**Background**

We supply small toys to a large toy brand, which reopens its contract with us every year. It wants a line-following toy robot: a standing figure that drives itself along a printed track. Each year's series must look new, so the same tools must serve for new colours. Our trade is moulding plastic toys and assembling them by hand.

**Goals**

- Follow a black line 4 to 10 mm wide on flat white paper, round bends both ways, in room light and without a remote control.
- Drive at 70 to 110 mm/s.
- Light the eyes whenever the toy is on.
- Have two arms that a child can turn at the shoulder and that stay where they are put.
- Show a body colour and a contrasting colour, without paint.
- Run for 2 hours on one set of replaceable cells, at 3 V and 0.15 W.
- Survive being pushed along the table by hand, switched on or off.

**Constraints**

- Volume: 200,000 a year.
- Size with the arms hanging: at most 90 mm high, 90 mm wide and 55 mm deep.
- Mass with cells: at most 60 g.
- ASTM F963: a pull of 67 N for 10 s on the head, on an arm (along it and across it) and on any cover must free no part.
- A child may lean on the head with 50 N.
- IEC 62115: the cells can be reached only with a tool, and the fastener stays with its cover.
- Tools open along one line, with at most one side core each.
- Assembly is by hand, with at most one adjustment per toy.

## Design

Forward is −y, z is the height above the paper, and y = 0 is the seam of the shells.

**What the toy weighs and what pulls on it**

1. **Mass.** I estimate 19 g for shells and door, 3 for the head, 6 for the arms, 10 for base and drive, 7 for boards, contacts and screws, and 8 for cells: 53 g, or 0.52 N. That is over my own 46 g budget, but under 60 g.
2. **Worst load.** A 67 N pull across a hanging arm acts at the fist, 31.6 mm below the shoulder: 67 × 31.6 = 2,120 N mm at the shoulder.

**Standing and steering on paper**

3. **Two driven wheels steer the toy.** A steered axle would need an actuator and a linkage of its own beside the drive; two like drives do both jobs. Here the motor on one side stops and the toy pivots about that wheel. The tyres stand 16 mm apart, so at 92 mm/s the toy turns at 92 / 16 = 5.75 rad/s. A 26 mm track would give 3.5 rad/s.
4. **Three points of support.** Four fixed wheels would lift a tyre at the first moulding error. The two front rollers share one 1.2 mm wire that rocks 1.6° each way under a central saddle, or 13.2 × tan 1.6° = 0.37 mm at a roller. Under a 50 N lean over the seam each roller carries about 8.7 N: 8.7 × 13.2 / 0.17 mm³ = 680 MPa. That calls for spring steel.
5. **Weight on the tyres.** The wheels are 7 mm behind the seam and the rollers 13.1 mm ahead. With the centre of mass on the seam, 13.1 / 20.1 = 65 % rests on the tyres. A skid 8 mm behind the wheels and 1 mm off the paper stops a backward tilt at 7°. The toy would fall at about 13°, with its centre of mass some 37 mm up, 30 mm over the axle.

**Turning small motors into wheel torque**

6. **Upright motors with worms.** Two motors nose to nose take 2 × 17.5 = 35 mm, more than the 34.4 mm base. Upright, each 6 × 12 mm coreless motor drives a worm (1 to 24), then spur gears (12 to 24): 48 to 1 in module 0.3. At 6,000 rpm the wheel makes 125 rpm, and π × 14 × 125 / 60 = 92 mm/s.
7. **Torque.** I assume that a third of the torque survives the worm. Running, 0.03 × 48 / 3 = 0.5 mN m reaches a wheel; stalled, 0.17 × 48 / 3 = 2.7 mN m. A tyre carries 0.17 N, so even at a friction of 1 it slips at 0.17 × 7 = 1.2 mN m, before the motor stalls.
8. **A clutch in each wheel.** The worm locks the wheel, so a pushing hand would load the teeth. Two sprung acetal noses lie in an octagon in the wheel and should click round at 4 to 9 mN m, an estimate to be tested.

**Seeing the line**

9. **Two receivers, compared.** A single receiver follows one edge and needs a fixed threshold, which room light upsets. I set two phototransistors 10 mm apart with an infrared emitter between them. Over a 4 mm line both see white; over a 10 mm line both see half black. The darker side's motor stops. A dual amplifier does this without a processor. One trimmer evens out the receivers and is the only adjustment.
10. **Light shield.** Black tubes shade the emitter and the two receivers. The same piece carries the rocker's saddle, and the sensor board backs it.

**Two hours from small cells**

11. **Four LR44 cells.** Two AAA cells weigh about 23 g and would bring the toy to 68 g. One LR44 pair gives 0.12 Ah / 0.05 A = 2.4 h before any loss at that drain. Two pairs in parallel give 4.8 h nominal. The motors take 36 mA and the eyes 6 mA of the 50 mA.
12. **Door.** A hook holds one end and a captive M2 screw the middle. The screw runs in a steel nut that two heat-staked lugs keep in the rear shell. A 67 N pull at the free end bends the door with 67 × 17 = 1,140 N mm. A flat 1.5 mm cover would see about 200 MPa; two deep ribs bring that to roughly 35 MPa. ABS yields near 40 MPa, which is too close, so the door is polycarbonate, which yields near 60.

**Arms and head that stay on**

13. **Pegs trapped by the seam.** A snap-in peg must yield to go in, so it can also yield to a pull. The body therefore parts into front and rear shells, which close round the flanged pegs of the arms and the flanged neck.
14. **Polycarbonate arms.** The peg is 8 mm across with a 4 mm core: 2,120 / 47.1 mm³ = 45 MPa in bending, and the pull itself adds 67 / 37.7 mm² = 2 MPa. ABS yields near 40 MPa, polycarbonate near 60. A 7.4 mm peg would see 60 MPa and leave no margin. Where the upper arm leaves its ball it is about 7.3 mm across and 8 mm deep: 67 × 27.3 / 42 mm³ = 44 MPa. At 5.4 by 6.7 mm it would see about 95 MPa. The top of the upper arm stays solid.
15. **Pose.** Plastic on plastic loosens with wear. A silicone O-ring 1 mm thick, squeezed to 0.75 mm, supplies the friction.
16. **Colour.** Shells, door and head are one colour. Arms, visor and base are separate black pieces, so new resin makes a new series.

**How the pieces are made**

- Shells, head, visor, base, drive housing, lid and light shield: injection-moulded ABS. Walls are mostly 1.1 to 1.5 mm, with draft along one line of draw.
- Arm halves: injection-moulded polycarbonate, parted on the seam.
- Door: injection-moulded polycarbonate in the shells' colour.
- Clutches, rollers, worms and axle gears: moulded acetal. Wheels and reduction gears: PA6, so that unlike plastics rub. Only the worm needs a side core, for its bore.
- Tyres: moulded TPE.
- Wheel axles: C10C wire, cut, pointed in one blow, knurled and nickel plated. Roller axle: 301 spring wire, cut and chamfered.
- Contacts: stamped brass (plus) and 301 spring steel (minus), nickel plated.
- Sensor board and main board: FR4, etched, fitted with their components and soldered.
- Bought: motors, cells, lamps, phototransistors, switch, plugs and sockets, O-rings, gear pin, nut and screws.

**Order of assembly**

1. Lay the roller axle with its rollers in the base, then the light shield, and screw the sensor board over them.
2. Lower the wheel axles and gears in together, grease them, and screw down the housing.
3. Press the motors into their sockets while the worms turn into mesh, slide in the main board, and fit the lid.
4. Plug in sensor and motors. All plugs sit on the main board.
5. Stake the nut in the rear shell, fit the contacts, bend their tails and solder the leads. Slide the shell on and plug in the battery leads.
6. Cement the visor and the wired eyes into the head front, close the head with one screw, lay it in and plug it in. Set the trimmer over white paper, on a bench supply.
7. Cement the arms, slip on the O-rings and lay the arms in. Fit the front shell and drive four screws from behind.
8. Fit cells and door.

For service, the front shell carries no wires. With it off, every plug is free.

**Check against the brief**

- Line of 4 to 10 mm, bends, room light: to be tested. To turn, each tyre must push with 0.35 × 20.1 / 16 = 0.44 of the toy's weight times the rollers' friction along its path, and 0.17 sideways, together 0.47. It carries 0.325 of the weight, so it needs about 1.5 times the rollers' friction. The narrow track causes this, and it stays open until both frictions are measured on paper. If the tyres fall short, they need a grippier TPE or a wider track.
- Speed: 92 mm/s calculated at 2.5 V; to be tested on worn cells.
- Eyes lit when on: not shown. They hang on the switched rail, which gives 2.5 V running but only about 3 V − 0.13 A × 10 Ω = 1.7 V with both motors stalled, as a drop of 0.5 V at 50 mA means 10 Ω in the supply. LEDs must be chosen whose forward voltage lies below that, and below the rail on worn cells.
- Arms hold their pose: to be tested.
- Two colours without paint, same tools: met.
- 3 V and 0.15 W: met by calculation, 3 V × 50 mA.
- 2 hours: to be tested, since button cells lose capacity at this drain.
- Pushed by hand: to be tested at the clutch.
- 200,000 a year: the processes suit it, but the capacity is still to be worked out from cavities, moulding cycles and minutes of hand assembly per toy.
- Size: met, 80 high, 79 wide and 46 mm deep with the arms hanging.
- Mass: met by estimate, 53 g.
- 67 N pulls: missed at the door's hook. For a pull at the hooked end, the bending of the hook and of the shell's wall that holds it must still be worked out, and the model below has no hook sized for that. The rest is to be tested, with the arms hanging and raised. On paper the peg sees 47 MPa, the upper arm 44 and the door 35, where polycarbonate yields near 60; a lasting pull would be worse than 10 s.
- 50 N on the head: to be tested, above all at its front edge, where the rollers and their thin axle take nearly the whole load. At 25 N a roller, the wire bends 0.5 mm and then rests on the end of the light shield's beam, 11.5 mm out, which takes about 11 N: (25 × 13.2 − 11 × 11.5) / 0.17 = 1,200 MPa, which spring wire bears, as 301 this thin has a tensile strength near 1,800 MPa.
- Cells behind a tool-opened cover with a captive screw: met, as the screw's 2 mm thread is wider than the door's 1.7 mm hole.
- One line of draw, at most one side core: met.
- One adjustment: met. Soldering the contact, eye and sensor leads remains hand work.

design.py (build123d, millimetres) builds the pieces and their assembly, and ends with product, the parts list, where each made piece names the folder of its shop programs. Its other words: bodies: what moves as one, the first standing still; joins: how the copies of a body hold; joints: a tree, each at 0 in the pose drawn; stops: copies that meet at the end of a range; couples: gears, screws, belts and cables; rolls: how it runs on the floor; cables: drawn only; order: each copy with the way it comes from, and how far; show: about six seconds of the product at work; along: threaded on before the wire is fixed; carries: the load of its use; yearly: how many are made in a year; spec: the ratings, loads, sizes and flows of such a product; turn: leaves its place by turning; drives: what moves each axis. Part 1 of 3:

FILE: design.py
"""A line-following toy robot. x is its left, it faces -y, and y = 0 is the seam of all shells."""
import math
from bisect import bisect
from functools import cache
from itertools import accumulate

from build123d import *


FRONT, REAR = -1, 1  # the way along y in which a half shell is drawn from its core
LEFT, RIGHT = 1, -1
BOTH = (LEFT, RIGHT)
UP, DOWN = (Align.CENTER, Align.CENTER, Align.MIN), (Align.CENTER, Align.CENTER, Align.MAX)
WALL, HEAD_WALL = 1.2, 1.3
DRAFT = 1
SLOPE = math.tan(math.radians(DRAFT))
RIB_DRAFT = 0.7
PAST = 2  # lofts run this far past the seam before they are trimmed

# Sculpted bodies. A row is (z, least x, most x, depth to the front, depth to the rear)
TORSO = ((17.5, -4, 4, 6, 6), (20, -10, 10, 11.2, 11), (23, -14.3, 14.3, 14, 13.8), (26, -17.6, 17.6, 15.7, 15.5), (29, -19.7, 19.7, 16.7, 16.5),
         (36, -22.4, 22.4, 18, 17.9), (44, -23.8, 23.8, 18.9, 18.8), (50.5, -23.8, 23.8, 19.1, 19), (55, -22.9, 22.9, 18.8, 18.6), (59.5, -21.8, 21.8, 18.1, 17.8),
         (64, -20.8, 20.8, 17, 16.5), (66, -20.2, 20.2, 16.1, 15.6), (67.3, -18.7, 18.7, 14.7, 14.3), (67.8, -16.4, 16.4, 12.6, 12.4))
LEG = ((8.5, 4, 21.2, 14.6, 13), (12, 4, 22.4, 15.2, 13.8), (16, 4.8, 22, 14.8, 13.5), (21, 6.2, 20.1, 13.2, 12.2), (26, 7, 17.6, 10.6, 10), (29.5, 7, 15, 8, 7.5))
FOOT = ((2, 3.9, 23.6, 24.3, 21.8), (7, 4, 23.5, 23.9, 21.4), (10.5, 4.2, 23, 22.7, 20.2), (13.3, 4.6, 21.8, 20.4, 18.2), (15.2, 5.5, 19.8, 17.4, 15.7),
        (16.4, 7.2, 17, 14.2, 12.6), (17.1, 9.5, 14, 9.5, 8.5))
BRIDGE = ((2.5, -10, 10, 22.4, 20.6), (7, -10, 10, 22.1, 20.3), (10.5, -9.8, 9.8, 21, 19.2), (13, -9.4, 9.4, 18.8, 17.4), (14.6, -9, 9, 15.8, 15), (15.5, -8.5, 8.5, 11, 11))
HIPS = ((9.5, -13, 13, 14.2, 12.8), (15, -13, 13, 13.6, 12.6), (19.5, -12.5, 12.5, 10.8, 10.8), (27.5, -11.5, 11.5, 8.5, 8.5))
# How full each plan is, 2 being an ellipse: (share of the width that lies inboard of the crown, powers across and along inboard, the same outboard)
PLAN = {TORSO: (0.5, 2.15, 2.15, 2.15, 2.15), LEG: (0.42, 2.8, 2.8, 2.7, 2.7), FOOT: (0.4, 4, 8, 2.9, 5), BRIDGE: (0.5, 6, 8, 6, 8), HIPS: (0.5, 5, 5, 5, 5)}
SOLE_Z, TOP_Z = 4.7, TORSO[-1][0]

# Chest, belly and legs
LINE_DEPTH, LINE_ANGLE, LINE_STEP = 0.3, 112, 2  # V-grooves
CHEST_Z, CHEST_TILT, CHEST_Y = 47, 5, -19.6  # middle of the disc inside the ring
CHEST_LINE_Z, ARCH_R = 51, 11.8
RING = ((5.9, 0), (6.3, 0.5), (7.1, 0.6), (8.1, 0), (8.7, -1.2), (8.9, -2.9))  # radius, height above the disc
MOAT_R, STUD_MOAT_R, MOAT_ANGLE = 8.9, 3.1, 143  # the ring and the two heads stand in a bevelled groove
BELLY_PANEL = ((19.4, CHEST_LINE_Z), (19.4, 44.8), (19, 44.2), (18, 39.4), (18.2, 38.7), (17.4, 35.8), (16, 33.2), (10.8, 31.6))
BELLY_Z = 26.9
STUD_AT, STUD_D, STUD_TILT = (8.1, -19.1, 40.2), 5.6, (8, 10)  # imitation screw heads
STUD_SLOT, STUD_SLOT_ANGLE = (3.8, 1, 0.4), 55
SHIN_LINE = ((15, 27), (15.8, 20.3), (15.5, 19.6), (16.2, 14))
TOE_CAP_AT, TOE_CAP_R, TOE_CAP_FLARE, TOE_CAP_RISE = (12.5, -16.1), 5.5, 7, 0.35
ANKLE_AT, ANKLE_FACE_D, ANKLE_TILT, ANKLE_CONE, ANKLE_DEEP, ANKLE_ROUND = (24.5, 0, 11.9), 8.6, 9, 42, 2.7, 1

# Head, from its underside
HEAD_Z = TOP_Z + 0.1
HEAD = ((-1, -12.7, 12.7, 10.9, 11), (1.6, -15.1, 15.1, 12.4, 13.2), (4, -15.7, 15.7, 12.7, 13.6), (7, -14.4, 14.4, 12.1, 12.2), (9.2, -12, 12, 10.7, 10),
        (10.9, -8.2, 8.2, 7.7, 6.8), (11.8, -3.8, 3.8, 3.7, 3.2), (12, -0.6, 0.6, 0.6, 0.5))
PLAN[HEAD] = (0.5, 2.2, 2.2, 2.2, 2.2)
EAR_AT, EAR = (9.3, 0, 10.1), (1.9, 2.8)  # radius across, radius along y
VISOR_OUTLINE = ((7.2, -0.4), (9.7, 1.5), (10.6, 3.7), (9.4, 6.3), (5.5, 8.6), (0, 9.4))
VISOR_SUNK = 0.35
EYE_X, EYE_Z, EYE_TIP_Y = 6.7, 3.9, -10.9

# Left arm, hanging, from the middle of its ball
SHOULDER = (23.7, 0, 59.2)
BALL_R, BALL_FLAT, BALL_RING_R = 6.4, -3.2, 3.7
UPPER_ARM = ((-18.5, 4.3, 11.8, 2.6, 5.6), (-14.6, 3.9, 11.5, 2.5, 5.3), (-10.2, 3.2, 11.1, 3, 4.8), (-6.7, 2, 10.4, 3.6, 4.4), (-2.9, -0.4, 8.3, 3.8, 4.1), (0.4, -1.4, 6, 3.4, 3.4))
PLAN[UPPER_ARM] = (0.5, 2.3, 2.3, 2.3, 2.3)
FOREARM_AT, FOREARM_R, FOREARM_HALF, FOREARM_TILT = (8.4, 0, -24.3), 7.2, 11.2, 5
FIST_AT, FIST_R = (6.7, -0.7, -31.6), 5
CUFF_AT, CUFF_SLANT, CUFF_R = (6.7, 0, -31.6), 30, 1.3  # the forearm ends in a slanted, rolled edge round the fist
PLATE_EDGE, PLATE_RISE = ((11, -15.2), (11.8, -22), (13.6, -24.2), (13.8, -27), (12.8, -30.6), (10.6, -33.4)), 0.35
DIMPLES, DIMPLE_R = ((12.3, -24.9), (11.8, -27.8)), 0.6
ELBOW_TAB, ELBOW_TAB_Y = ((4.8, -17), (5.9, -12.9), (9.5, -12.9), (10.6, -17)), (1.7, 3.5)
ARM_POSE = {LEFT: 99, RIGHT: 3}

# Thread-forming screws: shank, pilot, clearance hole, boss, well for the head
BIG = dict(d=2, pilot=1.6, clear=2.3, boss=4.2, well=4.4)
SMALL = dict(d=1.7, pilot=1.35, clear=1.9, boss=3.6, well=3.8)
THIN = 1.1  # inner walls and ribs
PLAY = 0.15  # between moulded pieces

# Joint of the shells
LIP_INSET, LIP_H, LIP_PLAY = 0.7, 0.8, 0.1
BODY_SCREWS = ((11.5, 61.3), (14.6, 18.5))  # x and z, on each side
BODY_SCREW_L, BODY_PILOT_DEPTHS = 8, (12, 10.5)
RIM_RIBS_Z, RIM_RIB_REACH = (32, 42), 2.2
NECK, NECK_FLANGE, NECK_BORE, NECK_FLANGE_T = (10, 6.4), (12.6, 8.6), (7.4, 3.8), 1.2
HEAD_SCREW_Z, VISOR_SEAT_Y, EYE_TUBE_D = 6.8, -8.1, 4.9

# Shoulder
PEG_BORE, PEG_PLAY, PEG_CORE, PEG_FLANGE_D, PEG_FLANGE_T, PEG_END_PLAY = 8.2, 0.2, 4, 11.4, 2, 0.03
FRICTION_RING, FRICTION_GAP = (8.5, 1), 0.75  # an O-ring, squeezed between the ball and the floor of its socket
RING_RAMP = (1.5, 0.4)  # length and fall of the slope at the seam and round the bore, up which the ring slides as the shells close
SOCKET_R, SOCKET_X, PAD_X = BALL_R + 0.2, SHOULDER[0] + BALL_FLAT - FRICTION_GAP, 17.7
PAD = ((PAD_X, 67), (PAD_X, 53.2), (24, 48.8), (26, 67))
ARM_PINS, ARM_PIN_D, ARM_PIN_L, ARM_BOSS_D = ((2.7, -2.9), (8.4, -23.9)), 1.2, 2, 3.4
ARM_WALL, BALL_WALL, UPPER_ARM_WALL, SOLID_ROOT_Z = 1.1, 2, 1.5, -9
FOREARM_ROOM_AT, FOREARM_ROOM_HALF, ROOM_BLUNT = (8.4, 0, -24), 9.6, 0.2

# Cells: LR44 to IEC 60086, two pairs in one row
CELL_D, CELL_T, CELL_BUTTON = 11.6, 5.4, (9, 0.4)  # the largest; the thinnest is 5
CELL_Y, CELL_Z, TROUGH_D = 7.3, 47, 12.1
CONTACT_T, SPRING_T, SPRING_STAND = 0.3, 0.2, 1
TROUGH_X0, PRY_X, PRY_NOTCH = 3.3, 11.4, (3.2, 1.2)
TROUGH_X1 = TROUGH_X0 + SPRING_STAND + 2 * CELL_T + CONTACT_T
TROUGH_FLOOR_Y = CELL_Y - TROUGH_D / 2
POLE_X, POLE_BAR, POLE_DEPTH = (6.4, 12.4), (3, 0.6), 0.2  # the minus and plus signs in the floor, which toy standards ask for
# Door: a hook at one end and a captive M2 screw in a nut, to IEC 62115
DOOR, DOOR_T, DOOR_SEAT_Y = (36, 15.4, 1.5), 1.5, 15.9
DOOR_RIB_Z, DOOR_RIB_X, DOOR_RIB_Y = (4.7, 5.8), 14.3, 11.1
DOOR_HOOK, DOOR_HOOK_W, DOOR_SWING = ((15.8, 13), (16.7, 10.4), (18.3, 8.3), (19.2, 8.3), (19.2, 9.6), (17.9, 11.1), (17.9, 12)), 6, 5
DOOR_SCREW = dict(d=2, pitch=0.4, length=6, threaded=2.4, neck=1.5, hole=1.7, clear=2.4)  # the thread is screwed through the door's hole, which then keeps it
NUT_FLATS, NUT_T, NUT_Y, NUT_GRIP = 4, 1.6, 11.6, 0.06  # ISO 4032 M2
NUT_LUG_W, NUT_LUG_FOOT = 2.4, 3.7  # two lugs are heat-staked over the nut, so that the screw cannot push it out
NUT_LUG_MOULDED, NUT_LUG_STAKED = (2.4, 1.8), (1.4, 1)  # distance from the screw's axis, height over the nut
CONTACT_W, PLUS_H, MINUS_H, CONTACT_R = 9, 10.4, 13.4, 0.3
WING_W, WING_Y, WING_PLAY = 13.8, (5, 9.4), 0.1  # two wings of each contact stand in slots of the trough's sides
TAIL_W, TAIL_L, TAIL_SLOT, TAIL_HOLE = 2.4, 4, (0.5, 2.7), (1, 1.2)  # the hole for the wire: diameter, distance from the tip
TAIL_BEND_Y, TAIL_BEND_R, TAIL_ANGLE = -0.95, 0.6, 45  # bent over once it is through its slot
TONGUE_W, TONGUE_ROOT, TONGUE_L, TONGUE_GAP, TONGUE_R, TONGUE_RELIEF = 4, 11.8, 9, 0.5, 1, 0.3
TONGUE_ANGLE, TONGUE_FREE = 5.2, 9  # against the cells, and how much further it stands without them: 1.5 N on the largest cells, 0.5 N on the thinnest

# Base plate and rollers
BASE_Z, BASE_T, BASE_X, BASE_R = 3.8, 1.2, 17.2, 4
BASE_Y = (-20.1, 17.9)
BASE_TOP = BASE_Z + BASE_T
RAIL_X, RAIL_Y, RAIL_Z = 19, (-14, 12), (6.2, 7.6)  # slides into the shells
ROLLER_X, ROLLER_Y, ROLLER_D, ROLLER_W = 13.2, -13.1, 8.4, 1.8
ROLLER_Z = ROLLER_D / 2
# Both rollers run on one wire that rocks under a saddle, so the toy stands on three points and both tyres always bear
ROCKER_D, ROCKER_L, ROCKER_PLAY, ROCKER_SWING, SADDLE_W, ROLLER_HUB = 1.2, 31.6, 0.15, 1.6, 1.2, (3, 2.8)
ROCKER_DROP = ROCKER_L / 2 * math.tan(math.radians(ROCKER_SWING))
SKID_Y, SKID_Z, SKID = 15, 1, (1.2, 3.6)  # clear of the paper, it catches the toy if it rocks back

# Drive: worm 1 to 24, then spur gears 12 to 24, in all 48 to 1
MODULE, PRESSURE_ANGLE, BACKLASH, SHIFT = 0.3, 20, 0.05, 0.25
WORM_WHEEL_TEETH, PINION_TEETH, AXLE_GEAR_TEETH = 24, 12, 24
TYRE_D, TYRE_W, TYRE_EDGE_D, RIM_D, RIM_RIB, WHEEL_WEB, HUB_D, HUB_L = 14, 3, 12.8, 11, (11.8, 1), 1.2, 4.6, 3.5
TYRE_STRETCH = 0.03
WHEEL_X, AXLE_Y, AXLE_Z = 8, 7, TYRE_D / 2  # two thirds of the weight lie on the tyres
PARTITION_T, GEAR_ROOM_R, GEAR_ROOM_X, WORM_ROOM_R = 1, 4.3, 5, 2.3  # the partition keeps the left and right gears apart
AXLE_D, AXLE_L, AXLE_X, AXLE_GRIP, AXLE_PLAY, AXLE_GEAR_W = 1.5, 12, 0.75, 0.08, 0.15, 1.75
GEAR_PIN_D, GEAR_PIN_L, GEAR_PLAY, PIN_RISE, PIN_POST_W = 1, 12, 0.15, 45, 2.4  # the pin lies ahead of the axles and above them, at that angle
PINION_X, PINION_W, WORM_WHEEL_W, GEAR_HUB = 0.8, 2.2, 1.7, (2.4, 0.15)
SPUR_CENTRES = MODULE * (PINION_TEETH + AXLE_GEAR_TEETH) / 2
PIN_Y, PIN_Z = AXLE_Y - SPUR_CENTRES * math.cos(math.radians(PIN_RISE)), AXLE_Z + SPUR_CENTRES * math.sin(math.radians(PIN_RISE))
WORM_PITCH_D, WORM_LEAD, WORM_THREAD_L, WORM_L, WORM_HUB_D = 3, math.pi * MODULE, 3.8, 6, 2.8
WORM_X, WORM_Y, WORM_Z = PINION_X + PINION_W + WORM_WHEEL_W / 2, PIN_Y - (MODULE * WORM_WHEEL_TEETH + WORM_PITCH_D) / 2, PIN_Z - 1.6
WHEEL_ROOM = (WHEEL_X - 1.9, WHEEL_X + 1.9, TYRE_D / 2 + 0.7)  # least x, most x, radius; it clears the tyre as stretched on its rim
MOTOR_D, MOTOR_L, MOTOR_SHAFT_D, MOTOR_SHAFT_L, MOTOR_NOSE = 6, 12, 0.8, 5.5, (2.2, 0.5)
MOTOR_Z, MOTOR_GRIP, MOTOR_SEAT_L, MOTOR_FLATS, TOWER_R = WORM_Z + WORM_L + 1, 0.09, 2.8, 10, 4.1
WORM_GRIP, WORM_FLATS = 0.08, 6
TOWER_TOP, LID_Z, LID_T, LID_SCREW_Y = MOTOR_Z + MOTOR_L - 5, MOTOR_Z + MOTOR_L, 1.6, 4.8
DECK_T, DECK_X, DECK_Y = 1.8, 14.1, (-3.6, 9)
HOUSING_SCREW, HOUSING_BOSS_TOP, CHASSIS_SCREW_L = (12.9, 1.2), 10.5, 6

# Slip clutch in each wheel: two sprung noses lie in the corners of an octagon, and click round when the toy is pushed by hand
SLEEVE_D, SLEEVE_PLAY, CLUTCH_FLATS, CLUTCH_POCKET = 2.9, 0.2, 8, 7.6  # the sleeve swells as the axle is pressed in
CLUTCH_SPOKE, CLUTCH_ARM_R, CLUTCH_ARM_T, CLUTCH_W = (1.8, 0.8), 3.2, 0.8, 1.6
NOSE_R, NOSE_ANGLE, NOSE_PRELOAD = 1, 112.5, 0.1  # the angle is from the spoke
CLUTCH_Z = 0.05 - TYRE_W / 2

# Sensors and boards
BOARD_T = 1
LAMP_D, LAMP_FLANGE, LAMP_L, LAMP_PITCH, LAMP_LEAD = 3, (3.8, 1), 5.16, 2.54, (0.5, 4)  # T-1 lamp
SENSOR_PITCH, SENSOR_Y, SENSOR_SEAT_Z, SHIELD_Z, SHIELD_W = 5, -16.3, 8, 3.5, 5
SENSOR_BOARD_Z, SENSOR_BOARD_X, SENSOR_BOARD_Y, SENSOR_NOTCH = 9.8, 13, (-18.9, -9.9), (4.8, -12.8)
SENSOR_SCREW, BOARD_SCREW_L = (9.6, -16.5), 5
SENSOR_PADS = [(6.3 + 1.5 * k, -11.3) for k in range(4)]
BEAM_X, BEAM_Y, BEAM_FOOT_Y = ROLLER_X - ROLLER_HUB[1] / 2 - 2 * PLAY, (-14.1, -12.9), (-14.4, -11.6)
MAIN_Y, MAIN_W, MAIN_H, MAIN_NOTCH = -7.2, 21.2, 40, 1.8  # back face, width, height, depth of the notches
POST_TOP, POST_GRIP, SLOT_PLAY, NOTCH_PLAY = 13, 1.2, 0.1, 0.2  # the plays are a side
SWITCH, SWITCH_Z, SWITCH_LEVER, SWITCH_TRAVEL, SWITCH_PEG_X = (8.6, 4.5, 4.4), 3.6, (2, 4, 1.5), 2, 4.1
PLUG_PITCH, SOCKET, SOCKET_PIN_Y, PLUG_OUT, MOTOR_PLUG_Y = 1.5, (6, 3.7), -4.7, 2, 29.5  # JST ZH, side entry
PLUGS = {"Eye": 2, "Battery": 3, "Sensor": 4, "Motor": 2}  # ways
SOCKETS = {"Eye": [(-7.4, MAIN_H, 0)], "Battery": [(-1.5, MAIN_H, 0)], "Sensor": [(5.9, MAIN_H, 0)],
           "Motor": [(hand * MAIN_W / 2, MOTOR_PLUG_Y, -90 * hand) for hand in BOTH]}  # each mouth on the board, and its turn from facing up
MOTOR_LEAD_X = 1.2
WIRE_D = 0.6  # 30 AWG


# ---------------------------------------------------------------- lofting

def flowing(rows, count=240):
    """Many rows on curves that pass through the given ones and never overshoot them."""
    steps = [math.hypot(b[0] - a[0], max(abs(v - u) for u, v in zip(a[1:], b[1:]))) for a, b in zip(rows, rows[1:])]
    rates = [[(v - u) / h for u, v in zip(a, b)] for a, b, h in zip(rows, rows[1:], steps)]
    slopes = [rates[0], *([2 * p * q / (p + q) if p * q > 0 else 0 for p, q in zip(a, b)] for a, b in zip(rates, rates[1:])), rates[-1]]
    run, out = [0, *accumulate(steps)], []
    for i in range(count + 1):
        k = min(bisect(run, run[-1] * i / count), len(steps)) - 1
        t, h = (run[-1] * i / count - run[k]) / steps[k], steps[k]
        out.append([(1 + 2 * t) * (1 - t) ** 2 * a + t * (1 - t) ** 2 * h * p + t * t * (3 - 2 * t) * b + t * t * (t - 1) * h * q
                    for a, b, p, q in zip(rows[k], rows[k + 1], slopes[k], slopes[k + 1])])
    return out


def set_in(rows, inset):
    """The rows of the surface that lies inset under the given one (over it, if negative)."""
    out, way = [], math.copysign(1, inset)
    for z, *_ in rows:
        near = [(r, math.sqrt(inset ** 2 - (r[0] - z) ** 2)) for r in rows if abs(r[0] - z) < abs(inset)]
        row = [z, *(s * way * min(way * s * r[i] - d for r, d in near) for i, s in ((1, -1), (2, 1), (3, 1), (4, 1)))]
        if rows[0][0] + inset <= z <= rows[-1][0] - inset and min(row[2] - row[1], *row[3:]) > 1:
            out.append(row)
    return out


def at_even_steps(points, count):
    run = [0, *accumulate(math.dist(a, b) for a, b in zip(points, points[1:]))]
    spots = [(min(bisect(run, s := run[-1] * i / (count - 1)), len(run) - 1) - 1, s) for i in range(count)]
    return [[u + (v - u) * (s - run[k]) / (run[k + 1] - run[k]) for u, v in zip(points[k], points[k + 1])] for k, s in spots]


def half_section(row, plan, side, tilt):
    """One level of a half body: two superellipse quarters that lean in from the seam by the draft."""
    z, x0, x1, depth = *row[:3], row[3 if side == FRONT else 4]
    crown, quarters = x0 + plan[0] * (x1 - x0), []
    for edge, across, along in ((x0, *plan[1:3]), (x1, *plan[3:])):
        lean, past = math.copysign(SLOPE, edge - crown), min(PAST, depth / 2)
        curve = [(math.cos(t) ** (2 / across), math.sin(t) ** (2 / along)) for t in (math.pi / 2 * k / 200 for k in range(200))]
        quarters.append([(edge + lean * past, -past), *((crown + (edge - crown - lean * depth * v) * u, depth * v) for u, v in curve)])
    points = [Vector(x, side * d, z + tilt * d) for x, d in at_even_steps([*quarters[0], (crown, depth), *quarters[1][::-1]], 27)]
    return Wire([Edge.make_spline(points, parameters=list(range(len(points)))), Edge.make_line(points[-1], points[0])])


@cache
def sculpted(rows, side, inset=0):
    """The front or rear half of a sculpted body, or of the room inset under it. Its flat ends have draft too."""
    fine = flowing(rows)
    levels = at_even_steps(set_in(fine, inset) if inset else fine, 34 if rows is TORSO else 16)
    z0, z1 = rows[0][0], rows[-1][0]
    return Solid.make_loft([half_section(r, PLAN[rows], side, math.tan(math.radians(RIB_DRAFT)) * (z0 + z1 - 2 * r[0]) / (z1 - z0)) for r in levels])


def toward(side):
    return (0, side, 0)


def seam(side, y=0):
    """The plane whose top is the given side of the seam."""
    return Plane((0, y, 0), x_dir=(1, 0, 0), z_dir=toward(side))


def drafted(origin, normal, side, angle=RIB_DRAFT):
    """A plane along the pull that falls away from its normal with the distance from the seam."""
    return Plane(origin, z_dir=Vector(normal) + Vector(toward(side)) * math.tan(math.radians(angle)))


def drawn(outline, plane, start, end, angle=RIB_DRAFT):
    """A prism along the plane's normal, true to the outline in that plane, that narrows along the normal by the angle (widens, if negative)."""
    face = plane.offset(start) * outline.face()
    prism = Solid.extrude(face, plane.z_dir * (end - start))
    return prism.draft([f for f in prism.faces() if abs(f.normal_at().dot(plane.z_dir)) < 0.5], plane, angle)


def along_y(outline, side, y, start, end, angle=RIB_DRAFT):
    """The same for an outline in x and z that is true at y and narrows toward the given side, from start to end on that side of the seam."""
    return drawn(outline, Plane.XZ.offset(-side * y), *sorted(-side * (v - y) for v in (start, end)), -side * angle)


def along_z(outline, z, start, end, angle=RIB_DRAFT):
    """The same for a plan that is true at z and narrows upward."""
    return drawn(outline, Plane.XY.offset(z), start - z, end - z, angle)


def oblong(x0, x1, y0, y1, radius=0):
    with BuildSketch() as outline:
        with Locations(((x0 + x1) / 2, (y0 + y1) / 2)):
            if radius * 2 >= min(abs(x1 - x0), abs(y1 - y0)) - 1e-6:
                SlotOverall(*sorted((abs(x1 - x0), abs(y1 - y0)), reverse=True), rotation=90 * (abs(y1 - y0) > abs(x1 - x0)))
            elif radius:
                RectangleRounded(abs(x1 - x0), abs(y1 - y0), radius)
            else:
                Rectangle(abs(x1 - x0), abs(y1 - y0))
    return outline.sketch


def disc(x, y, d):
    with BuildSketch() as outline:
        with Locations((x, y)):
            Circle(d / 2)
    return outline.sketch


def shape(*points):
    return Face(Wire.make_polygon(points))


def rod_x(d, x0, x1, y, z):
    return Solid.make_cylinder(d / 2, abs(x1 - x0), Plane((min(x0, x1), y, z), x_dir=(0, 0, 1), z_dir=(1, 0, 0)))


def pin(d, length):
    with BuildPart() as part:
        Cylinder(d / 2, length, align=UP)
        chamfer(part.edges().filter_by(GeomType.CIRCLE), d / 10)
    return part.part


def lead_in(d, at, way, size=0.3):
    """The chamfer at the mouth of a hole that runs from at along way."""
    return Solid.make_cone(d / 2 + 2 * size, d / 2 - 0.1, 2 * size + 0.1, Plane(Vector(at) - Vector(way) * size, z_dir=way))


def ellipsoid(across, along, blunt=0):
    """A body of revolution about z, with blunt taken off each end."""
    with BuildPart() as part:
        with BuildSketch(Plane.XZ.rotated((0, 0, 90))):
            Ellipse(across, along)
            if blunt:
                Rectangle(3 * across, 2 * (along - blunt), mode=Mode.INTERSECT)
            split(bisect_by=Plane.YZ)
        revolve(axis=Axis.Z)
    return part.part


def rays(chain, side=FRONT, step=LINE_STEP):
    """Rays toward one side through a chain of edges in x and z, edge by edge."""
    counts = [max(1, round(edge.length / step)) for edge in chain]
    return [[Axis(Plane.XZ.from_local_coords(edge @ (k / n)), toward(side)) for k in range(n + 1)] for edge, n in zip(chain, counts)]


def straight(points):
    return [Edge.make_line(a, b) for a, b in zip(points, points[1:])]


def struck(body, ray):
    """Where a ray leaves a body, and the normal there."""
    return max(body.find_intersection_points(ray), key=lambda hit: hit[0].dot(ray.direction))


def groove(body, runs, depth, angle=LINE_ANGLE):
    """The cutters of a V-groove that follows a body's face through the places where runs of rays leave it, mitred from run to run."""
    hits = [[struck(body, ray) for ray in run] for run in runs]
    chain = [hits[0][0], *(hit for run in hits for hit in run[1:])]
    ways = [(b[0] - a[0]).normalized() for a, b in zip(chain, chain[1:])]
    sections = []
    for (spot, normal), a, b in zip(chain, [ways[0], *ways], [*ways, ways[-1]]):
        flank, over = normal.cross(a + b) * ((depth + 0.15) * math.tan(math.radians(angle / 2)) / (1 + a.dot(b))), spot + normal * 0.15
        sections.append(Wire.make_polygon([spot - normal * depth, over + flank, over - flank]))
    ends = [0, *accumulate(len(run) - 1 for run in runs)]
    return [Solid.make_loft(sections[a:b + 1]) for a, b in zip(ends, ends[1:])]


def mirrored(points):
    """A chain of points and its mirror image about x = 0, from +x to -x."""
    return [*points, *((-x, z) for x, z in points[::-1] if x)]


# ---------------------------------------------------------------- body shells

@cache
def body_form(side, inset=0):
    """Torso, hips, legs, feet and the bridge between them, as one half body."""
    with BuildPart() as form:
        add(sculpted(LEG, side, inset))
        if side == FRONT and not inset:
            add(groove(sculpted(LEG, FRONT), rays(straight(SHIN_LINE)), LINE_DEPTH), mode=Mode.SUBTRACT)
        add(sculpted(FOOT, side, inset))
        mirror(about=Plane.YZ)
        add(sculpted(BRIDGE, side, inset))
        add(sculpted(HIPS, side, inset))
        add(sculpted(TORSO, side, inset))
        split(bisect_by=drafted((0, 0, SOLE_Z + inset), (0, 0, -1), side), keep=Keep.BOTTOM)
    return form.part


def panel_lines(side):
    """The grooves round the chest plate and the belly panel."""
    torso, rise = sculpted(TORSO, side), CHEST_LINE_Z - CHEST_Z
    girdle = lambda a, b: [Axis((0, 0, CHEST_LINE_Z), Vector(1, 0, 0).rotate(Axis.Z, side * (a + (b - a) * k / 16))) for k in range(17)]
    if side == REAR:
        return groove(torso, [girdle(-2, 90), girdle(90, 182)], LINE_DEPTH)
    foot, notch = math.sqrt(ARCH_R ** 2 - rise ** 2), BELLY_PANEL[-1]
    arch = rays([Edge.make_three_point_arc((foot, CHEST_LINE_Z), (0, CHEST_Z + ARCH_R), (-foot, CHEST_LINE_Z))])
    turn = math.degrees(math.atan2(-struck(torso, arch[0][0])[0].Y, foot))
    edge = mirrored(BELLY_PANEL)
    belly = [*straight(edge[:len(BELLY_PANEL)]), Edge.make_three_point_arc(notch, (0, BELLY_Z), (-notch[0], notch[1])), *straight(edge[len(BELLY_PANEL):])]
    return [*groove(torso, [girdle(-2, turn), *arch, girdle(180 - turn, 182)], LINE_DEPTH), *groove(torso, rays(belly), LINE_DEPTH - 0.05)]


def moats():
    """The bevelled grooves round the chest ring and the two slotted heads; each ends under the next."""
    torso, (x, _, z) = sculpted(TORSO, FRONT), STUD_AT
    arc = lambda at, r, a, b: rays([Edge.make_circle(r, Plane(at), a, b)], step=r / 4)
    to_stud = math.degrees(math.atan2(z - CHEST_Z, x))
    ring = [arc((0, CHEST_Z), MOAT_R, a, b) for a, b in ((to_stud + 4, 176 - to_stud), (184 - to_stud, 356 + to_stud))]
    studs = [arc((hand * x, z), STUD_MOAT_R, way - 140, way + 140) for hand, way in ((LEFT, to_stud), (RIGHT, 180 - to_stud))]
    return [cutter for arcs, depth in ((ring, LINE_DEPTH), (studs, LINE_DEPTH - 0.1)) for runs in arcs for cutter in groove(torso, runs, depth, MOAT_ANGLE)]


def toe_caps():
    with BuildPart() as caps:
        with BuildSketch(Plane.XY.offset(10)):
            with Locations(TOE_CAP_AT):
                Circle(TOE_CAP_R)
                Trapezoid(2 * TOE_CAP_R, 8, 90 + TOE_CAP_FLARE, align=(Align.CENTER, Align.MIN))
        extrude(amount=8)
        add(sculpted(FOOT, FRONT, -TOE_CAP_RISE), mode=Mode.INTERSECT)
        mirror(about=Plane.YZ)
    return caps.part


def chest_ring():
    """The ring with its domed disc, and the two slotted heads that overlap it."""
    with BuildPart() as ring:
        with BuildSketch(Plane.XZ):
            with BuildLine():
                RadiusArc((0, 0.2), RING[0], 90)
                Spline(*RING)
                Polyline(RING[-1], (0, RING[-1][1]), (0, 0.2))
            make_face()
        revolve(axis=Axis.Z)
    with BuildPart() as stud:
        Cone(STUD_D / 2 + 0.8, STUD_D / 2, 3.2, align=(Align.CENTER, Align.CENTER, Align.MAX))
        fillet(stud.edges().sort_by(Axis.Z)[-1], 0.6)
        with BuildSketch():
            SlotOverall(*STUD_SLOT[:2], rotation=STUD_SLOT_ANGLE)
        extrude(amount=-STUD_SLOT[2], taper=15, mode=Mode.SUBTRACT)
    with BuildPart() as badge:
        add(stud.part.moved(Location(STUD_AT, (90 + STUD_TILT[0], STUD_TILT[1], 0))))
        mirror(about=Plane.YZ)
        add(ring.part.moved(Location((0, CHEST_Y, CHEST_Z), (90 + CHEST_TILT, 0, 0))))
    return badge.part


def ankle_discs(side, inset=0):
    """The coned discs on the ankles, or the rooms inset under them."""
    way = Vector(math.cos(math.radians(ANKLE_TILT)), side * SLOPE, math.sin(math.radians(ANKLE_TILT)))
    r = ANKLE_FACE_D / 2 - inset * math.tan(math.radians(45 - ANKLE_CONE / 2))
    with BuildPart() as discs:
        with Locations(Plane(ANKLE_AT, x_dir=way.cross(Vector(0, 0, side)), z_dir=way).offset(-inset)):
            Cone(r + ANKLE_DEEP * math.tan(math.radians(ANKLE_CONE)), r, ANKLE_DEEP, align=DOWN, rotation=(0, 0, 180))
        if inset:
            split(bisect_by=Plane.XY.offset(RAIL_Z[1] + THIN / 2))
        else:
            fillet(discs.edges().filter_by(GeomType.CIRCLE).sort_by(SortBy.RADIUS)[0], ANKLE_ROUND)
        mirror(about=Plane.YZ)
    return discs.part


@cache
def body_skin(side):
    """One half of the body with all that shows on it, still solid."""
    with BuildPart() as skin:
        add(body_form(side))
        add(panel_lines(side), mode=Mode.SUBTRACT)
        if side == FRONT:
            add(moats(), mode=Mode.SUBTRACT)
            add(toe_caps())
            add(chest_ring())
        add(ankle_discs(side))
        split(bisect_by=seam(side))
    return skin.part


def lip(bodies, inset, clear, floor):
    """The step of the seam: the outline of the bodies, set in, above floor and less the places in clear."""
    with BuildPart() as step:
        with BuildSketch(Plane.XZ):
            for rows in bodies:
                edge = [(r[2], r[0]) for r in at_even_steps(set_in(flowing(rows), inset), 30)]
                with BuildLine():
                    Spline(*edge)
                    Polyline(edge[-1], (0, edge[-1][1]), (0, edge[0][1]), edge[0])
                make_face()
            for place in (oblong(-1, 40, -5, floor), *clear):
                add(place, mode=Mode.SUBTRACT)
            mirror(about=Plane.YZ)
        extrude(amount=-LIP_H)
    return step.part


def body_lip(play=0):
    shoulder, neck = oblong(PAD_X - PEG_FLANGE_T - 0.6 + play, 30, 48.5 + play, 70), oblong(-1, NECK_FLANGE[0] / 2 + 0.6 - play, 64.8 + play, 70)
    cells = oblong(-1, TROUGH_X1 + THIN + 0.3, CELL_Z - 5, CELL_Z + 5)
    return lip((FOOT, LEG, TORSO), LIP_INSET - play, (shoulder, neck, cells), RAIL_Z[1] + 2 - play)


def door_outline(grow=0):
    return oblong(-DOOR[0] / 2 - grow, DOOR[0] / 2 + grow, CELL_Z - DOOR[1] / 2 - grow, CELL_Z + DOOR[1] / 2 + grow, DOOR[2] + grow)


def trough(grow=0):
    """The two round-bottomed rooms for the cells, with channels for the door's ribs, notches to lever the cells out and slots for the contacts; or with grow their walls."""
    r, wing_y = TROUGH_D / 2 + grow, TROUGH_FLOOR_Y + WING_Y[0]
    with BuildPart() as plan:
        add(along_y(oblong(TROUGH_X0 - grow, TROUGH_X1 + grow, 30, 60), REAR, TROUGH_FLOOR_Y, -1, 25, -RIB_DRAFT))
        for way in (-1, 1):
            add(along_y(oblong(-1, 5, CELL_Z + way * (DOOR_RIB_Z[0] - PLAY - grow), CELL_Z + way * 10), REAR, DOOR_RIB_Y, DOOR_RIB_Y - PLAY - grow, 25, -DRAFT))
    with BuildPart() as rooms:
        with BuildSketch(Plane.YZ):
            with BuildLine():
                RadiusArc((CELL_Y, CELL_Z + r), (CELL_Y, CELL_Z - r), -r)
                Polyline((CELL_Y, CELL_Z - r), (24, CELL_Z - r - 16 * SLOPE), (24, CELL_Z + r + 16 * SLOPE), (CELL_Y, CELL_Z + r))
            make_face()
        extrude(amount=20)
        add(plan.part, mode=Mode.INTERSECT)
        reach = PRY_NOTCH[0] / 2 + grow
        add(along_y(oblong(PRY_X - reach, PRY_X + reach, CELL_Z, CELL_Z + r + PRY_NOTCH[1]), REAR, CELL_Y, CELL_Y - 1.5 - grow, 23.5, -RIB_DRAFT))
        for x0, x1 in ((TROUGH_X0, TROUGH_X0 + SPRING_T + WING_PLAY), (TROUGH_X1 - CONTACT_T - WING_PLAY, TROUGH_X1)):
            reach = WING_W / 2 + WING_PLAY + grow
            add(along_y(oblong(x0 - grow, x1 + grow, CELL_Z - reach, CELL_Z + reach), REAR, TROUGH_FLOOR_Y, wing_y - grow, 23, -RIB_DRAFT))
        mirror(about=Plane.YZ)
    return rooms.part


def pole_signs():
    minus, plus = POLE_X
    with BuildPart() as signs:
        with BuildSketch(Plane.XZ):
            with Locations((minus, CELL_Z), (plus, CELL_Z)):
                Rectangle(*POLE_BAR)
            with Locations((plus, CELL_Z)):
                Rectangle(*POLE_BAR, rotation=90)
        extrude(amount=-CELL_Y)
        add(rod_x(TROUGH_D + 2 * POLE_DEPTH, 0, 20, CELL_Y, CELL_Z), mode=Mode.INTERSECT)
        mirror(about=Plane.YZ)
    return signs.part


def under_door(grow, inset):
    """What lies within the door's outline, down to inset under the back."""
    with BuildPart() as layer:
        add(along_y(door_outline(grow), REAR, 14, 4, 23, -DRAFT))
        add(sculpted(TORSO, REAR, inset), mode=Mode.SUBTRACT)
    return layer.part


def hook_way(x0, x1, start, end, angle):
    """A way along y for the door's hook, between x0 and x1."""
    reach = DOOR_HOOK_W / 2 + 2 * PLAY
    return along_y(oblong(x0, x1, CELL_Z - reach, CELL_Z + reach), REAR, DOOR_HOOK[1][1], start, end, angle)


def body_openings(side):
    """Shoulder sockets with their bores, the hole for the neck, and the opening in the sole."""
    with BuildPart() as openings:
        with Locations(SHOULDER):
            Sphere(SOCKET_R, rotation=(90, 0, 0))
        with BuildSketch(Plane.XY.offset(SHOULDER[2])):
            run, fall = RING_RAMP
            add(shape((SOCKET_X - fall, -side * 8), (SOCKET_X - fall, 0), (SOCKET_X + run * SLOPE * RIB_DRAFT, side * run), (SOCKET_X + 8 * SLOPE * RIB_DRAFT, side * 8), (32, side * 8), (32, -side * 8)))
        extrude(amount=8, both=True, mode=Mode.INTERSECT)
        with Locations(Plane((PAD_X - 1, *SHOULDER[1:]), x_dir=toward(-side), z_dir=(1, 0, 0))):
            Cylinder(PEG_BORE / 2, 5, align=UP)
        with Locations(Plane((SOCKET_X - fall - 0.1, *SHOULDER[1:]), x_dir=toward(-side), z_dir=(1, 0, 0))):
            Cone(PEG_BORE / 2 - 0.15, PEG_BORE / 2 + 0.5, fall + 0.3, align=UP)
        mirror(about=Plane.YZ)
        with BuildSketch(Plane.XY.offset(TOP_Z - 3)):
            SlotOverall(NECK[0] + 2 * LIP_PLAY, NECK[1] + 2 * LIP_PLAY)
        extrude(amount=4)
        end, x = side * (abs(BASE_Y[side == REAR]) + PLAY), BASE_X + PLAY
        with BuildSketch(Plane.XY.offset(SOLE_Z - 2)) as notch:
            add(shape((-x, end), (x, end), (x + 20 * SLOPE * RIB_DRAFT, -side), (-x - 20 * SLOPE * RIB_DRAFT, -side)))
            fillet(notch.vertices().filter_by(lambda v: abs(v.Y) > 5), BASE_R + PLAY)
        extrude(amount=2 + WALL + 0.6, dir=(0, 0, 1))
        split(bisect_by=drafted((0, 0, SOLE_Z - 1.5), (0, 0, -1), side, 3), keep=Keep.BOTTOM)
    return openings.part


@cache
def body_outside(side):
    """A body shell before it is hollowed: the skin, with the front's lip or the back's wells and cell pocket."""
    with BuildPart() as outside:
        add(body_skin(side))
        if side == FRONT:
            add(body_lip())
        else:
            add([along_y(disc(hand * x, z, BIG["well"]), REAR, LIP_H + WALL, LIP_H + WALL, 22, -RIB_DRAFT) for x, z in BODY_SCREWS for hand in BOTH], mode=Mode.SUBTRACT)
            add(under_door(PLAY, DOOR_T), mode=Mode.SUBTRACT)
            add(trough(), mode=Mode.SUBTRACT)
            add(pole_signs(), mode=Mode.SUBTRACT)
            add(hook_way(TROUGH_X1 - 1, DOOR_HOOK[2][0] - 0.5, DOOR_HOOK[1][1] - 0.4, 20, -DRAFT), mode=Mode.SUBTRACT)
            add(along_y(oblong(-5, 5, CELL_Z - 5, CELL_Z + 5), REAR, DOOR_SEAT_Y, DOOR_SEAT_Y, 22, -DRAFT), mode=Mode.SUBTRACT)
            add(along_y(disc(0, CELL_Z, DOOR_SCREW["clear"]), REAR, NUT_Y + NUT_T, NUT_Y + NUT_T, 20, -DRAFT), mode=Mode.SUBTRACT)
            add(lead_in(DOOR_SCREW["clear"], (0, DOOR_SEAT_Y, CELL_Z), toward(FRONT), 0.9), mode=Mode.SUBTRACT)
    return outside.part


@cache
def body_inside(side):
    """The room in a body shell, round its bosses, pads, ribs and rails"""
    with BuildPart() as fittings:
        add(along_y(shape(*PAD), side, 0, -3, 20, -RIB_DRAFT))
        add(along_y(oblong(BASE_X + 0.4, 26, RAIL_Z[1], RAIL_Z[1] + THIN + 0.2), side, abs(RAIL_Y[side == REAR]), -3, 25, -0.55))
        for z in RIM_RIBS_Z:
            x = min(flowing(TORSO), key=lambda row: abs(row[0] - z))[2] - WALL - RIM_RIB_REACH
            add(along_y(oblong(x, 26, z - 0.45, z + 0.45), side, 0, -3, 16, -RIB_DRAFT))
        for (x, z), depth in zip(BODY_SCREWS, BODY_PILOT_DEPTHS):
            add(along_y(disc(x, z, BIG["boss"] if side == FRONT else BIG["well"] + 2 * THIN), side, 0, -3, 22, -RIB_DRAFT))
            if side == FRONT:
                add(along_y(disc(x, z, BIG["pilot"]), FRONT, 0, -3, depth, 0.5), mode=Mode.SUBTRACT)
                add(lead_in(BIG["pilot"], (x, LIP_H, z), toward(FRONT)), mode=Mode.SUBTRACT)
            else:
                add(along_y(disc(x, z, BIG["clear"]), REAR, 0, -3, LIP_H + WALL + 0.5), mode=Mode.SUBTRACT)
        mirror(about=Plane.YZ)
        if side == REAR:
            add(under_door(PLAY + THIN, DOOR_T + THIN))
            add(trough(THIN))
            add(along_y(oblong(-TROUGH_X0, TROUGH_X0, CELL_Z - 4, CELL_Z + 4), REAR, DOOR_SEAT_Y, NUT_Y - 0.4, 22, -DRAFT))
            with BuildSketch(seam(REAR, NUT_Y + NUT_T)):  # the nut is pressed in from inside, so the screw pulls it on to its seat
                with Locations((0, -CELL_Z)):
                    RegularPolygon((NUT_FLATS - NUT_GRIP) / 2, 6, major_radius=False, rotation=90)
            extrude(amount=-NUT_T - 1, mode=Mode.SUBTRACT)
            add(hook_way(TROUGH_X1 + THIN + 0.1, 21, 2, 14, DRAFT), mode=Mode.SUBTRACT)  # the window through which the hook gets under the wall
            for x, width in ((TROUGH_X0, TAIL_SLOT[0]), (TROUGH_X1, -TAIL_SLOT[0])):  # slots for the contacts' tails
                with Locations(*((hand * (x + width / 2), TROUGH_FLOOR_Y - 0.5, CELL_Z) for hand in BOTH)):
                    Box(abs(width), 2, TAIL_SLOT[1], mode=Mode.SUBTRACT)
    with BuildPart() as room:
        add(body_form(side, WALL))
        add(ankle_discs(side, WALL))
        add(fittings.part, mode=Mode.SUBTRACT)
        add(body_openings(side))
        if side == REAR:
            add(body_lip(LIP_PLAY))
        else:  # the chest ring is cored, and the waist is eased for the main board
            with Locations(Location((0, CHEST_Y, CHEST_Z), (90 + CHEST_TILT, 0, 0)) * Location((0, 0, 0.1 - WALL))):
                Cone(MOAT_R - 0.6, MOAT_R - 1.7, 2.8, align=DOWN)
            add(along_y(oblong(-MAIN_W / 2, MAIN_W / 2, 20, 25), FRONT, 0, 1, BOARD_T + 2 * PLAY - MAIN_Y))
    return room.part


def hollowed(outside, inside):
    with BuildPart() as shell:
        add(outside)
        add(inside, mode=Mode.SUBTRACT)
    return shell.part


def make_front_shell():
    return hollowed(body_outside(FRONT), body_inside(FRONT))


def nut_lugs(reach, height):
    """The two lugs at the mouth of the nut's pocket"""
    return [along_y(oblong(-NUT_LUG_W / 2, NUT_LUG_W / 2, CELL_Z + way * reach, CELL_Z + way * NUT_LUG_FOOT), REAR, NUT_Y, NUT_Y - height, NUT_Y, -DRAFT) for way in (-1, 1)]


def rear_shell_with(lugs):
    with BuildPart() as shell:
        add(hollowed(body_outside(REAR), body_inside(REAR)))
        add(nut_lugs(*lugs))
    return shell.part


def make_rear_shell():
    return rear_shell_with(NUT_LUG_STAKED)


def make_battery_door():
    """A piece of the back, with a well for its screw, a hook at one end, and two deep ribs that stiffen it and keep the cells down"""
    with BuildPart() as door:
        add(along_y(door_outline(), REAR, 13, 6, 23, DRAFT))
        add(sculpted(TORSO, REAR, DOOR_T), mode=Mode.SUBTRACT)
        add(along_y(disc(0, CELL_Z, BIG["well"] + 2 * THIN), REAR, DOOR_SEAT_Y, DOOR_SEAT_Y, 22, -DRAFT))
        for way in (-1, 1):
            add(along_y(oblong(-DOOR_RIB_X, DOOR_RIB_X, *(CELL_Z + way * z for z in DOOR_RIB_Z)), REAR, DOOR_RIB_Y, DOOR_RIB_Y, 22, -RIB_DRAFT))
        add(sculpted(TORSO, REAR), mode=Mode.INTERSECT)
        with BuildSketch(Plane.XY.offset(CELL_Z)):
            add(shape(*DOOR_HOOK))
        extrude(amount=DOOR_HOOK_W / 2, both=True)
        add(along_y(disc(0, CELL_Z, BIG["well"]), REAR, DOOR_SEAT_Y, DOOR_SEAT_Y + THIN, 22, -DRAFT), mode=Mode.SUBTRACT)
        add(along_y(disc(0, CELL_Z, DOOR_SCREW["hole"]), REAR, DOOR_SEAT_Y, 14, 22, -DRAFT), mode=Mode.SUBTRACT)
    return door.part


# ---------------------------------------------------------------- head

def visor_outline(gap=0):
    """The visor seen from the front, open at the bottom; gap makes it smaller."""
    with BuildSketch() as outline:
        with BuildLine():
            edge = Spline(*mirrored([(x * (1 - gap / 10), 3.7 + (z - 3.7) * (1 - gap / 5.7)) for x, z in VISOR_OUTLINE]))
            Line(edge @ 1, edge @ 0)
        make_face()
    return outline.sketch


def head_form(side, inset=0, floor=0):
    with BuildPart() as form:
        add(sculpted(HEAD, side, inset))
        split(bisect_by=drafted((0, 0, floor), (0, 0, -1), side), keep=Keep.BOTTOM)
    return form.part


def head_skin(side):
    with BuildPart() as skin:
        add(head_form(side))
        for hand in BOTH:
            add(ellipsoid(*EAR).moved(Location((hand * EAR_AT[0], *EAR_AT[1:]), (90, 0, 0))))
        split(bisect_by=seam(side))
    return skin.part


def visor_prism(gap, widen, y0=VISOR_SEAT_Y, y1=-14):
    """The visor's outline drawn forward from its seat."""
    return Solid.make_loft([(Plane.XZ.offset(-y) * visor_outline(g)).wire() for y, g in ((y0, gap), (y1, gap - widen * (y0 - y1) * SLOPE))], ruled=True)


def neck(side):
    """Half of the hollow neck with its flange; its flats keep the head from turning"""
    under = TOP_Z - WALL - PLAY - HEAD_Z
    with BuildPart() as stem:
        with BuildSketch(Plane.XY.offset(under - NECK_FLANGE_T)):
            SlotOverall(*NECK_FLANGE)
        extrude(amount=NECK_FLANGE_T)
        split(bisect_by=drafted((0, 0, under - 0.02), (0, 0, 1), side), keep=Keep.BOTTOM)
        split(bisect_by=drafted((0, 0, under - NECK_FLANGE_T + 0.02), (0, 0, -1), side), keep=Keep.BOTTOM)
        with BuildSketch(Plane.XY.offset(under - 0.5)):
            SlotOverall(*NECK)
        extrude(amount=1 - under)
        split(bisect_by=seam(side))
    return stem.part


def head_lip(play=0):
    return lip((HEAD,), LIP_INSET - play, (), HEAD_WALL + 0.7 - play)


@cache
def head_outside(side):
    with BuildPart() as outside:
        add(head_skin(side))
        add(neck(side))
        if side == FRONT:
            add(head_lip())
            add(visor_prism(0, 1), mode=Mode.SUBTRACT)
        else:
            add(along_y(disc(0, HEAD_SCREW_Z, SMALL["well"]), REAR, LIP_H + WALL, LIP_H + WALL, 16, -RIB_DRAFT), mode=Mode.SUBTRACT)
    return outside.part


@cache
def head_inside(side):
    """The room in a head half, round its screw boss"""
    with BuildPart() as room:
        add(head_form(side, HEAD_WALL, HEAD_WALL - 0.2))
        if side == FRONT:
            split(bisect_by=seam(REAR, VISOR_SEAT_Y + THIN))
            add(along_y(disc(0, HEAD_SCREW_Z, SMALL["boss"]), FRONT, 0, -3, 9, -RIB_DRAFT), mode=Mode.SUBTRACT)
            add(along_y(disc(0, HEAD_SCREW_Z, SMALL["pilot"]), FRONT, 0, -3, -VISOR_SEAT_Y - THIN, 0.5))
            add(lead_in(SMALL["pilot"], (0, LIP_H, HEAD_SCREW_Z), toward(FRONT)))
            add([along_y(disc(hand * EYE_X, EYE_Z, EYE_TUBE_D + 0.2), FRONT, -VISOR_SEAT_Y, 5, 0.3 - VISOR_SEAT_Y) for hand in BOTH])
        else:
            add(along_y(disc(0, HEAD_SCREW_Z, SMALL["well"] + 2 * THIN), REAR, 0, -3, 16, -RIB_DRAFT), mode=Mode.SUBTRACT)
            add(along_y(disc(0, HEAD_SCREW_Z, SMALL["clear"]), REAR, 0, -1, LIP_H + WALL + 0.5))
            add(head_lip(LIP_PLAY))
        with BuildSketch(Plane.XY.offset(-3.5)):
            SlotOverall(*NECK_BORE)
        extrude(amount=5.2)
    return room.part


def make_head_front():
    return hollowed(head_outside(FRONT), head_inside(FRONT))


def make_head_rear():
    return hollowed(head_outside(REAR), head_inside(REAR))


EYE_SEAT_Y = EYE_TIP_Y + LAMP_L - LAMP_FLANGE[1]

def make_visor():
    """A hollow cap that sits in the face; two tubes on its back hold the eyes."""
    with BuildPart() as hollow:
        add(visor_prism(0.1 + THIN, -1, VISOR_SEAT_Y + 1))
        add(head_form(FRONT, VISOR_SUNK + THIN, THIN + 0.05), mode=Mode.INTERSECT)
        add([along_y(disc(hand * EYE_X, EYE_Z, EYE_TUBE_D), FRONT, -VISOR_SEAT_Y, 5, 14, -RIB_DRAFT) for hand in BOTH], mode=Mode.SUBTRACT)
        split(bisect_by=Plane.YZ.offset(EYE_X), keep=Keep.BOTTOM)
        split(bisect_by=Plane.YZ.offset(-EYE_X))
    with BuildPart() as visor:
        add(visor_prism(0.08, -0.7))
        add(head_form(FRONT, VISOR_SUNK, 0.02), mode=Mode.INTERSECT)
        add(hollow.part, mode=Mode.SUBTRACT)
        for hand in BOTH:
            add(along_y(disc(hand * EYE_X, EYE_Z, EYE_TUBE_D), FRONT, -VISOR_SEAT_Y, -EYE_SEAT_Y, -VISOR_SEAT_Y, -RIB_DRAFT))
            add(along_y(disc(hand * EYE_X, EYE_Z, LAMP_D + 0.1), FRONT, -EYE_SEAT_Y, 5, 14, -DRAFT), mode=Mode.SUBTRACT)
    return visor.part


# ---------------------------------------------------------------- arms

@cache
def forearm(side, grow=0):
    """A bulb whose end is cut on the slant and rolled."""
    with BuildPart() as bulb:
        add(ellipsoid(FOREARM_R + grow, FOREARM_HALF + grow).moved(Location(FOREARM_AT, (0, -FOREARM_TILT, 180 * (side == REAR)))))
        split(bisect_by=Plane(CUFF_AT, z_dir=Vector(0, 0, 1).rotate(Axis.Y, CUFF_SLANT)).offset(-grow))
        fillet(bulb.faces().filter_by(GeomType.PLANE)[0].edges(), CUFF_R + grow)
    return bulb.part


def fist():
    """A ball that stands a little forward of the seam."""
    x, y, z = FIST_AT
    with BuildPart() as ball:
        with BuildSketch(Plane.YZ):
            with BuildLine():
                RadiusArc((y - FIST_R, 0), (y, FIST_R), FIST_R)
                Line((y, FIST_R), (0, FIST_R))
                RadiusArc((0, FIST_R), (y + FIST_R, 0), FIST_R)
                Line((y + FIST_R, 0), (y - FIST_R, 0))
            make_face()
        revolve(axis=Axis.Y)
    return ball.part.moved(Location((x, 0, z)))


@cache
def arm_skin(side):
    """One half of the left arm, still solid."""
    edge = [*straight(PLATE_EDGE[:3]), Edge.make_spline([Vector(p) for p in PLATE_EDGE[2:]])]
    with BuildPart() as plate:
        with BuildSketch(Plane.XZ):
            with BuildLine():
                add(edge)
                Polyline(PLATE_EDGE[-1], (9.8, -37), (20, -37), (20, -12), (10.8, -12), PLATE_EDGE[0])
            make_face()
        extrude(amount=10, both=True)
        add(forearm(side, PLATE_RISE), mode=Mode.INTERSECT)
    rise = math.sqrt(BALL_R ** 2 - BALL_RING_R ** 2)
    with BuildPart() as skin:
        Sphere(BALL_R, rotation=(90, 0, 0))
        with BuildSketch():
            Polygon(*((BALL_RING_R + r, side * (rise + h)) for r, h in ((-0.35, 0.6), (-0.25, -0.2), (0.2, -0.5), (0.5, 0.2))[::-side]), align=None)
        revolve(axis=Axis.Y, mode=Mode.SUBTRACT)
        split(bisect_by=drafted((BALL_FLAT, 0, 0), (-1, 0, 0), side), keep=Keep.BOTTOM)
        add(sculpted(UPPER_ARM, side))
        add(forearm(side))
        add(groove(forearm(side), rays([e.translate((-0.2, 0)) for e in edge], side), LINE_DEPTH - 0.05), mode=Mode.SUBTRACT)
        add(plate.part)
        add(fist())
        if side == FRONT:
            with BuildSketch(Plane.XZ.offset(ELBOW_TAB_Y[0])):
                Polygon(*ELBOW_TAB[::-1], align=None)
            extrude(amount=ELBOW_TAB_Y[1] - ELBOW_TAB_Y[0], taper=20)
            for x, z in DIMPLES:
                spot, normal = struck(forearm(side), Axis((x, 0, z), toward(FRONT)))
                with Locations(Plane(spot - normal * 0.25, z_dir=normal)):
                    Cone(DIMPLE_R - 0.35, DIMPLE_R + 0.35, 0.5, align=UP, mode=Mode.SUBTRACT)
        split(bisect_by=seam(side))
    return skin.part


@cache
def arm_outside(side):
    """An arm half before it is hollowed, with half of the flanged peg and, on the rear half, the pins."""
    flange, collar = PAD_X - PEG_END_PLAY - SHOULDER[0], BALL_FLAT - FRICTION_GAP + PEG_PLAY
    with BuildPart() as outside:
        with BuildSketch():  # the collar that centres the friction ring, the peg and its flange
            r0, r1, seat = (PEG_BORE - PEG_PLAY) / 2, PEG_FLANGE_D / 2, FRICTION_RING[0] / 2
            add(shape((BALL_FLAT + 1, 0), (BALL_FLAT + 1, seat), (collar, seat), (collar - 0.35, r0), (flange, r0), (flange - 0.03, r1 - 0.4), (flange - 0.4, r1),
                      (flange - PEG_FLANGE_T + 0.1, r1), (flange - PEG_FLANGE_T, 1), (flange - PEG_FLANGE_T, 0)))
        revolve(axis=Axis.X)
        split(bisect_by=seam(side))
        add(arm_skin(side))
        if side == REAR:
            for x, z in ARM_PINS:
                add(pin(ARM_PIN_D, 2 * ARM_PIN_L).moved(Location((x, ARM_PIN_L, z), (90, 0, 0))))
    return outside.part


@cache
def arm_inside(side):
    """The rooms in the peg, the ball, the upper arm, the forearm and the fist, round the bosses of the pins; the arm's root stays solid"""
    with BuildPart() as room:
        Sphere(BALL_R - BALL_WALL, rotation=(90, 0, 0))
        split(bisect_by=drafted((BALL_FLAT + BALL_WALL, 0, 0), (-1, 0, 0), side), keep=Keep.BOTTOM)
        add(rod_x(PEG_CORE, PAD_X - SHOULDER[0] - PEG_FLANGE_T - 0.5, 0, 0, 0))
        add(ellipsoid(FOREARM_R - ARM_WALL, FOREARM_ROOM_HALF, ROOM_BLUNT).moved(Location(FOREARM_ROOM_AT, (0, -FOREARM_TILT, 180 * (side == REAR)))))
        with Locations(Location((FIST_AT[0], 0, FIST_AT[2]), (-90 * side, 0, 0))):
            Cone(FIST_R - ARM_WALL, FIST_R / 2 - 0.3, FIST_R + side * FIST_AT[1] - ARM_WALL - 0.5, align=UP)
        if side == REAR:
            add(sculpted(UPPER_ARM, REAR, UPPER_ARM_WALL).split(drafted((0, 0, SOLID_ROOT_Z), (0, 0, 1), REAR, 20), Keep.BOTTOM))
        for x, z in ARM_PINS:
            add(along_y(disc(x, z, ARM_BOSS_D), side, 0, -8, 8, -DRAFT), mode=Mode.SUBTRACT)
        if side == FRONT:
            for x, z in ARM_PINS:
                with Locations(Plane.XZ.location * Location((x, z))):
                    Cylinder((ARM_PIN_D + PLAY) / 2, ARM_PIN_L + 0.5, align=UP)
                add(lead_in(ARM_PIN_D + PLAY, (x, 0, z), toward(FRONT), 0.2))
        split(bisect_by=seam(side))
    return room.part


@cache
def make_left_arm_front():
    return hollowed(arm_outside(FRONT), arm_inside(FRONT))


@cache
def make_left_arm_rear():
    return hollowed(arm_outside(REAR), arm_inside(REAR))


def other_hand(part):
    with BuildPart() as twin:
        mirror(part, about=Plane.YZ)
    return twin.part


def make_right_arm_front():
    return other_hand(make_left_arm_front())


def make_right_arm_rear():
    return other_hand(make_left_arm_rear())


# ---------------------------------------------------------------- chassis

def gear_room(grow, way):
    """The left and right rooms for the gears in the base (way -1) or in the housing (way 1), or with grow the walls round both."""
    r = GEAR_ROOM_R + grow
    with BuildPart() as room:
        with BuildSketch(Plane.YZ):
            with Locations(((PIN_Y + AXLE_Y) / 2, (PIN_Z + AXLE_Z) / 2)):
                SlotCenterToCenter(SPUR_CENTRES, 2 * r, rotation=-PIN_RISE)
            add(shape((PIN_Y - r - (PIN_Z - BASE_TOP) * SLOPE * way, BASE_TOP), (AXLE_Y, BASE_TOP), (PIN_Y, PIN_Z), (PIN_Y - r, PIN_Z)))
        extrude(amount=10, both=True)
        plan = oblong(-10 if grow else PARTITION_T / 2, GEAR_ROOM_X + grow, -10, 20)
        add(along_z(plan, AXLE_Z, AXLE_Z if way > 0 else 0, 20, way * RIB_DRAFT), mode=Mode.INTERSECT)
        split(bisect_by=Plane.YZ)
        mirror(about=Plane.YZ)
    return room.part


def wheel_plan(hand):
    return oblong(hand * WHEEL_ROOM[0], hand * WHEEL_ROOM[1], AXLE_Y - WHEEL_ROOM[2], AXLE_Y + WHEEL_ROOM[2], 1.5)


def wheel_arch(hand):
    """The room over a wheel."""
    return along_z(wheel_plan(hand), AXLE_Z, AXLE_Z - 1, 16) & rod_x(2 * WHEEL_ROOM[2] + 0.4, -12, 12, AXLE_Y, AXLE_Z)


def pin_posts(play=0):
    """The bar from which the rooms leave three posts that carry the gear pin, or with play their slots in the housing."""
    reach = PIN_POST_W / 2 + play
    return along_z(oblong(-WHEEL_ROOM[0] - 2 * play, WHEEL_ROOM[0] + 2 * play, PIN_Y - reach, PIN_Y + reach), AXLE_Z, AXLE_Z - 5 * play, PIN_Z)


def tower_plan(radius):
    return oblong(-WORM_X - radius, WORM_X + radius, WORM_Y - radius, WORM_Y + radius, radius)


def worm_room(grow=0):
    """The plan of the room round both worms; its rear keeps clear of the wheels."""
    r = WORM_ROOM_R + grow
    return oblong(-WORM_X - r, WORM_X + r, WORM_Y - TOWER_R + THIN - grow, WORM_Y + r, r)
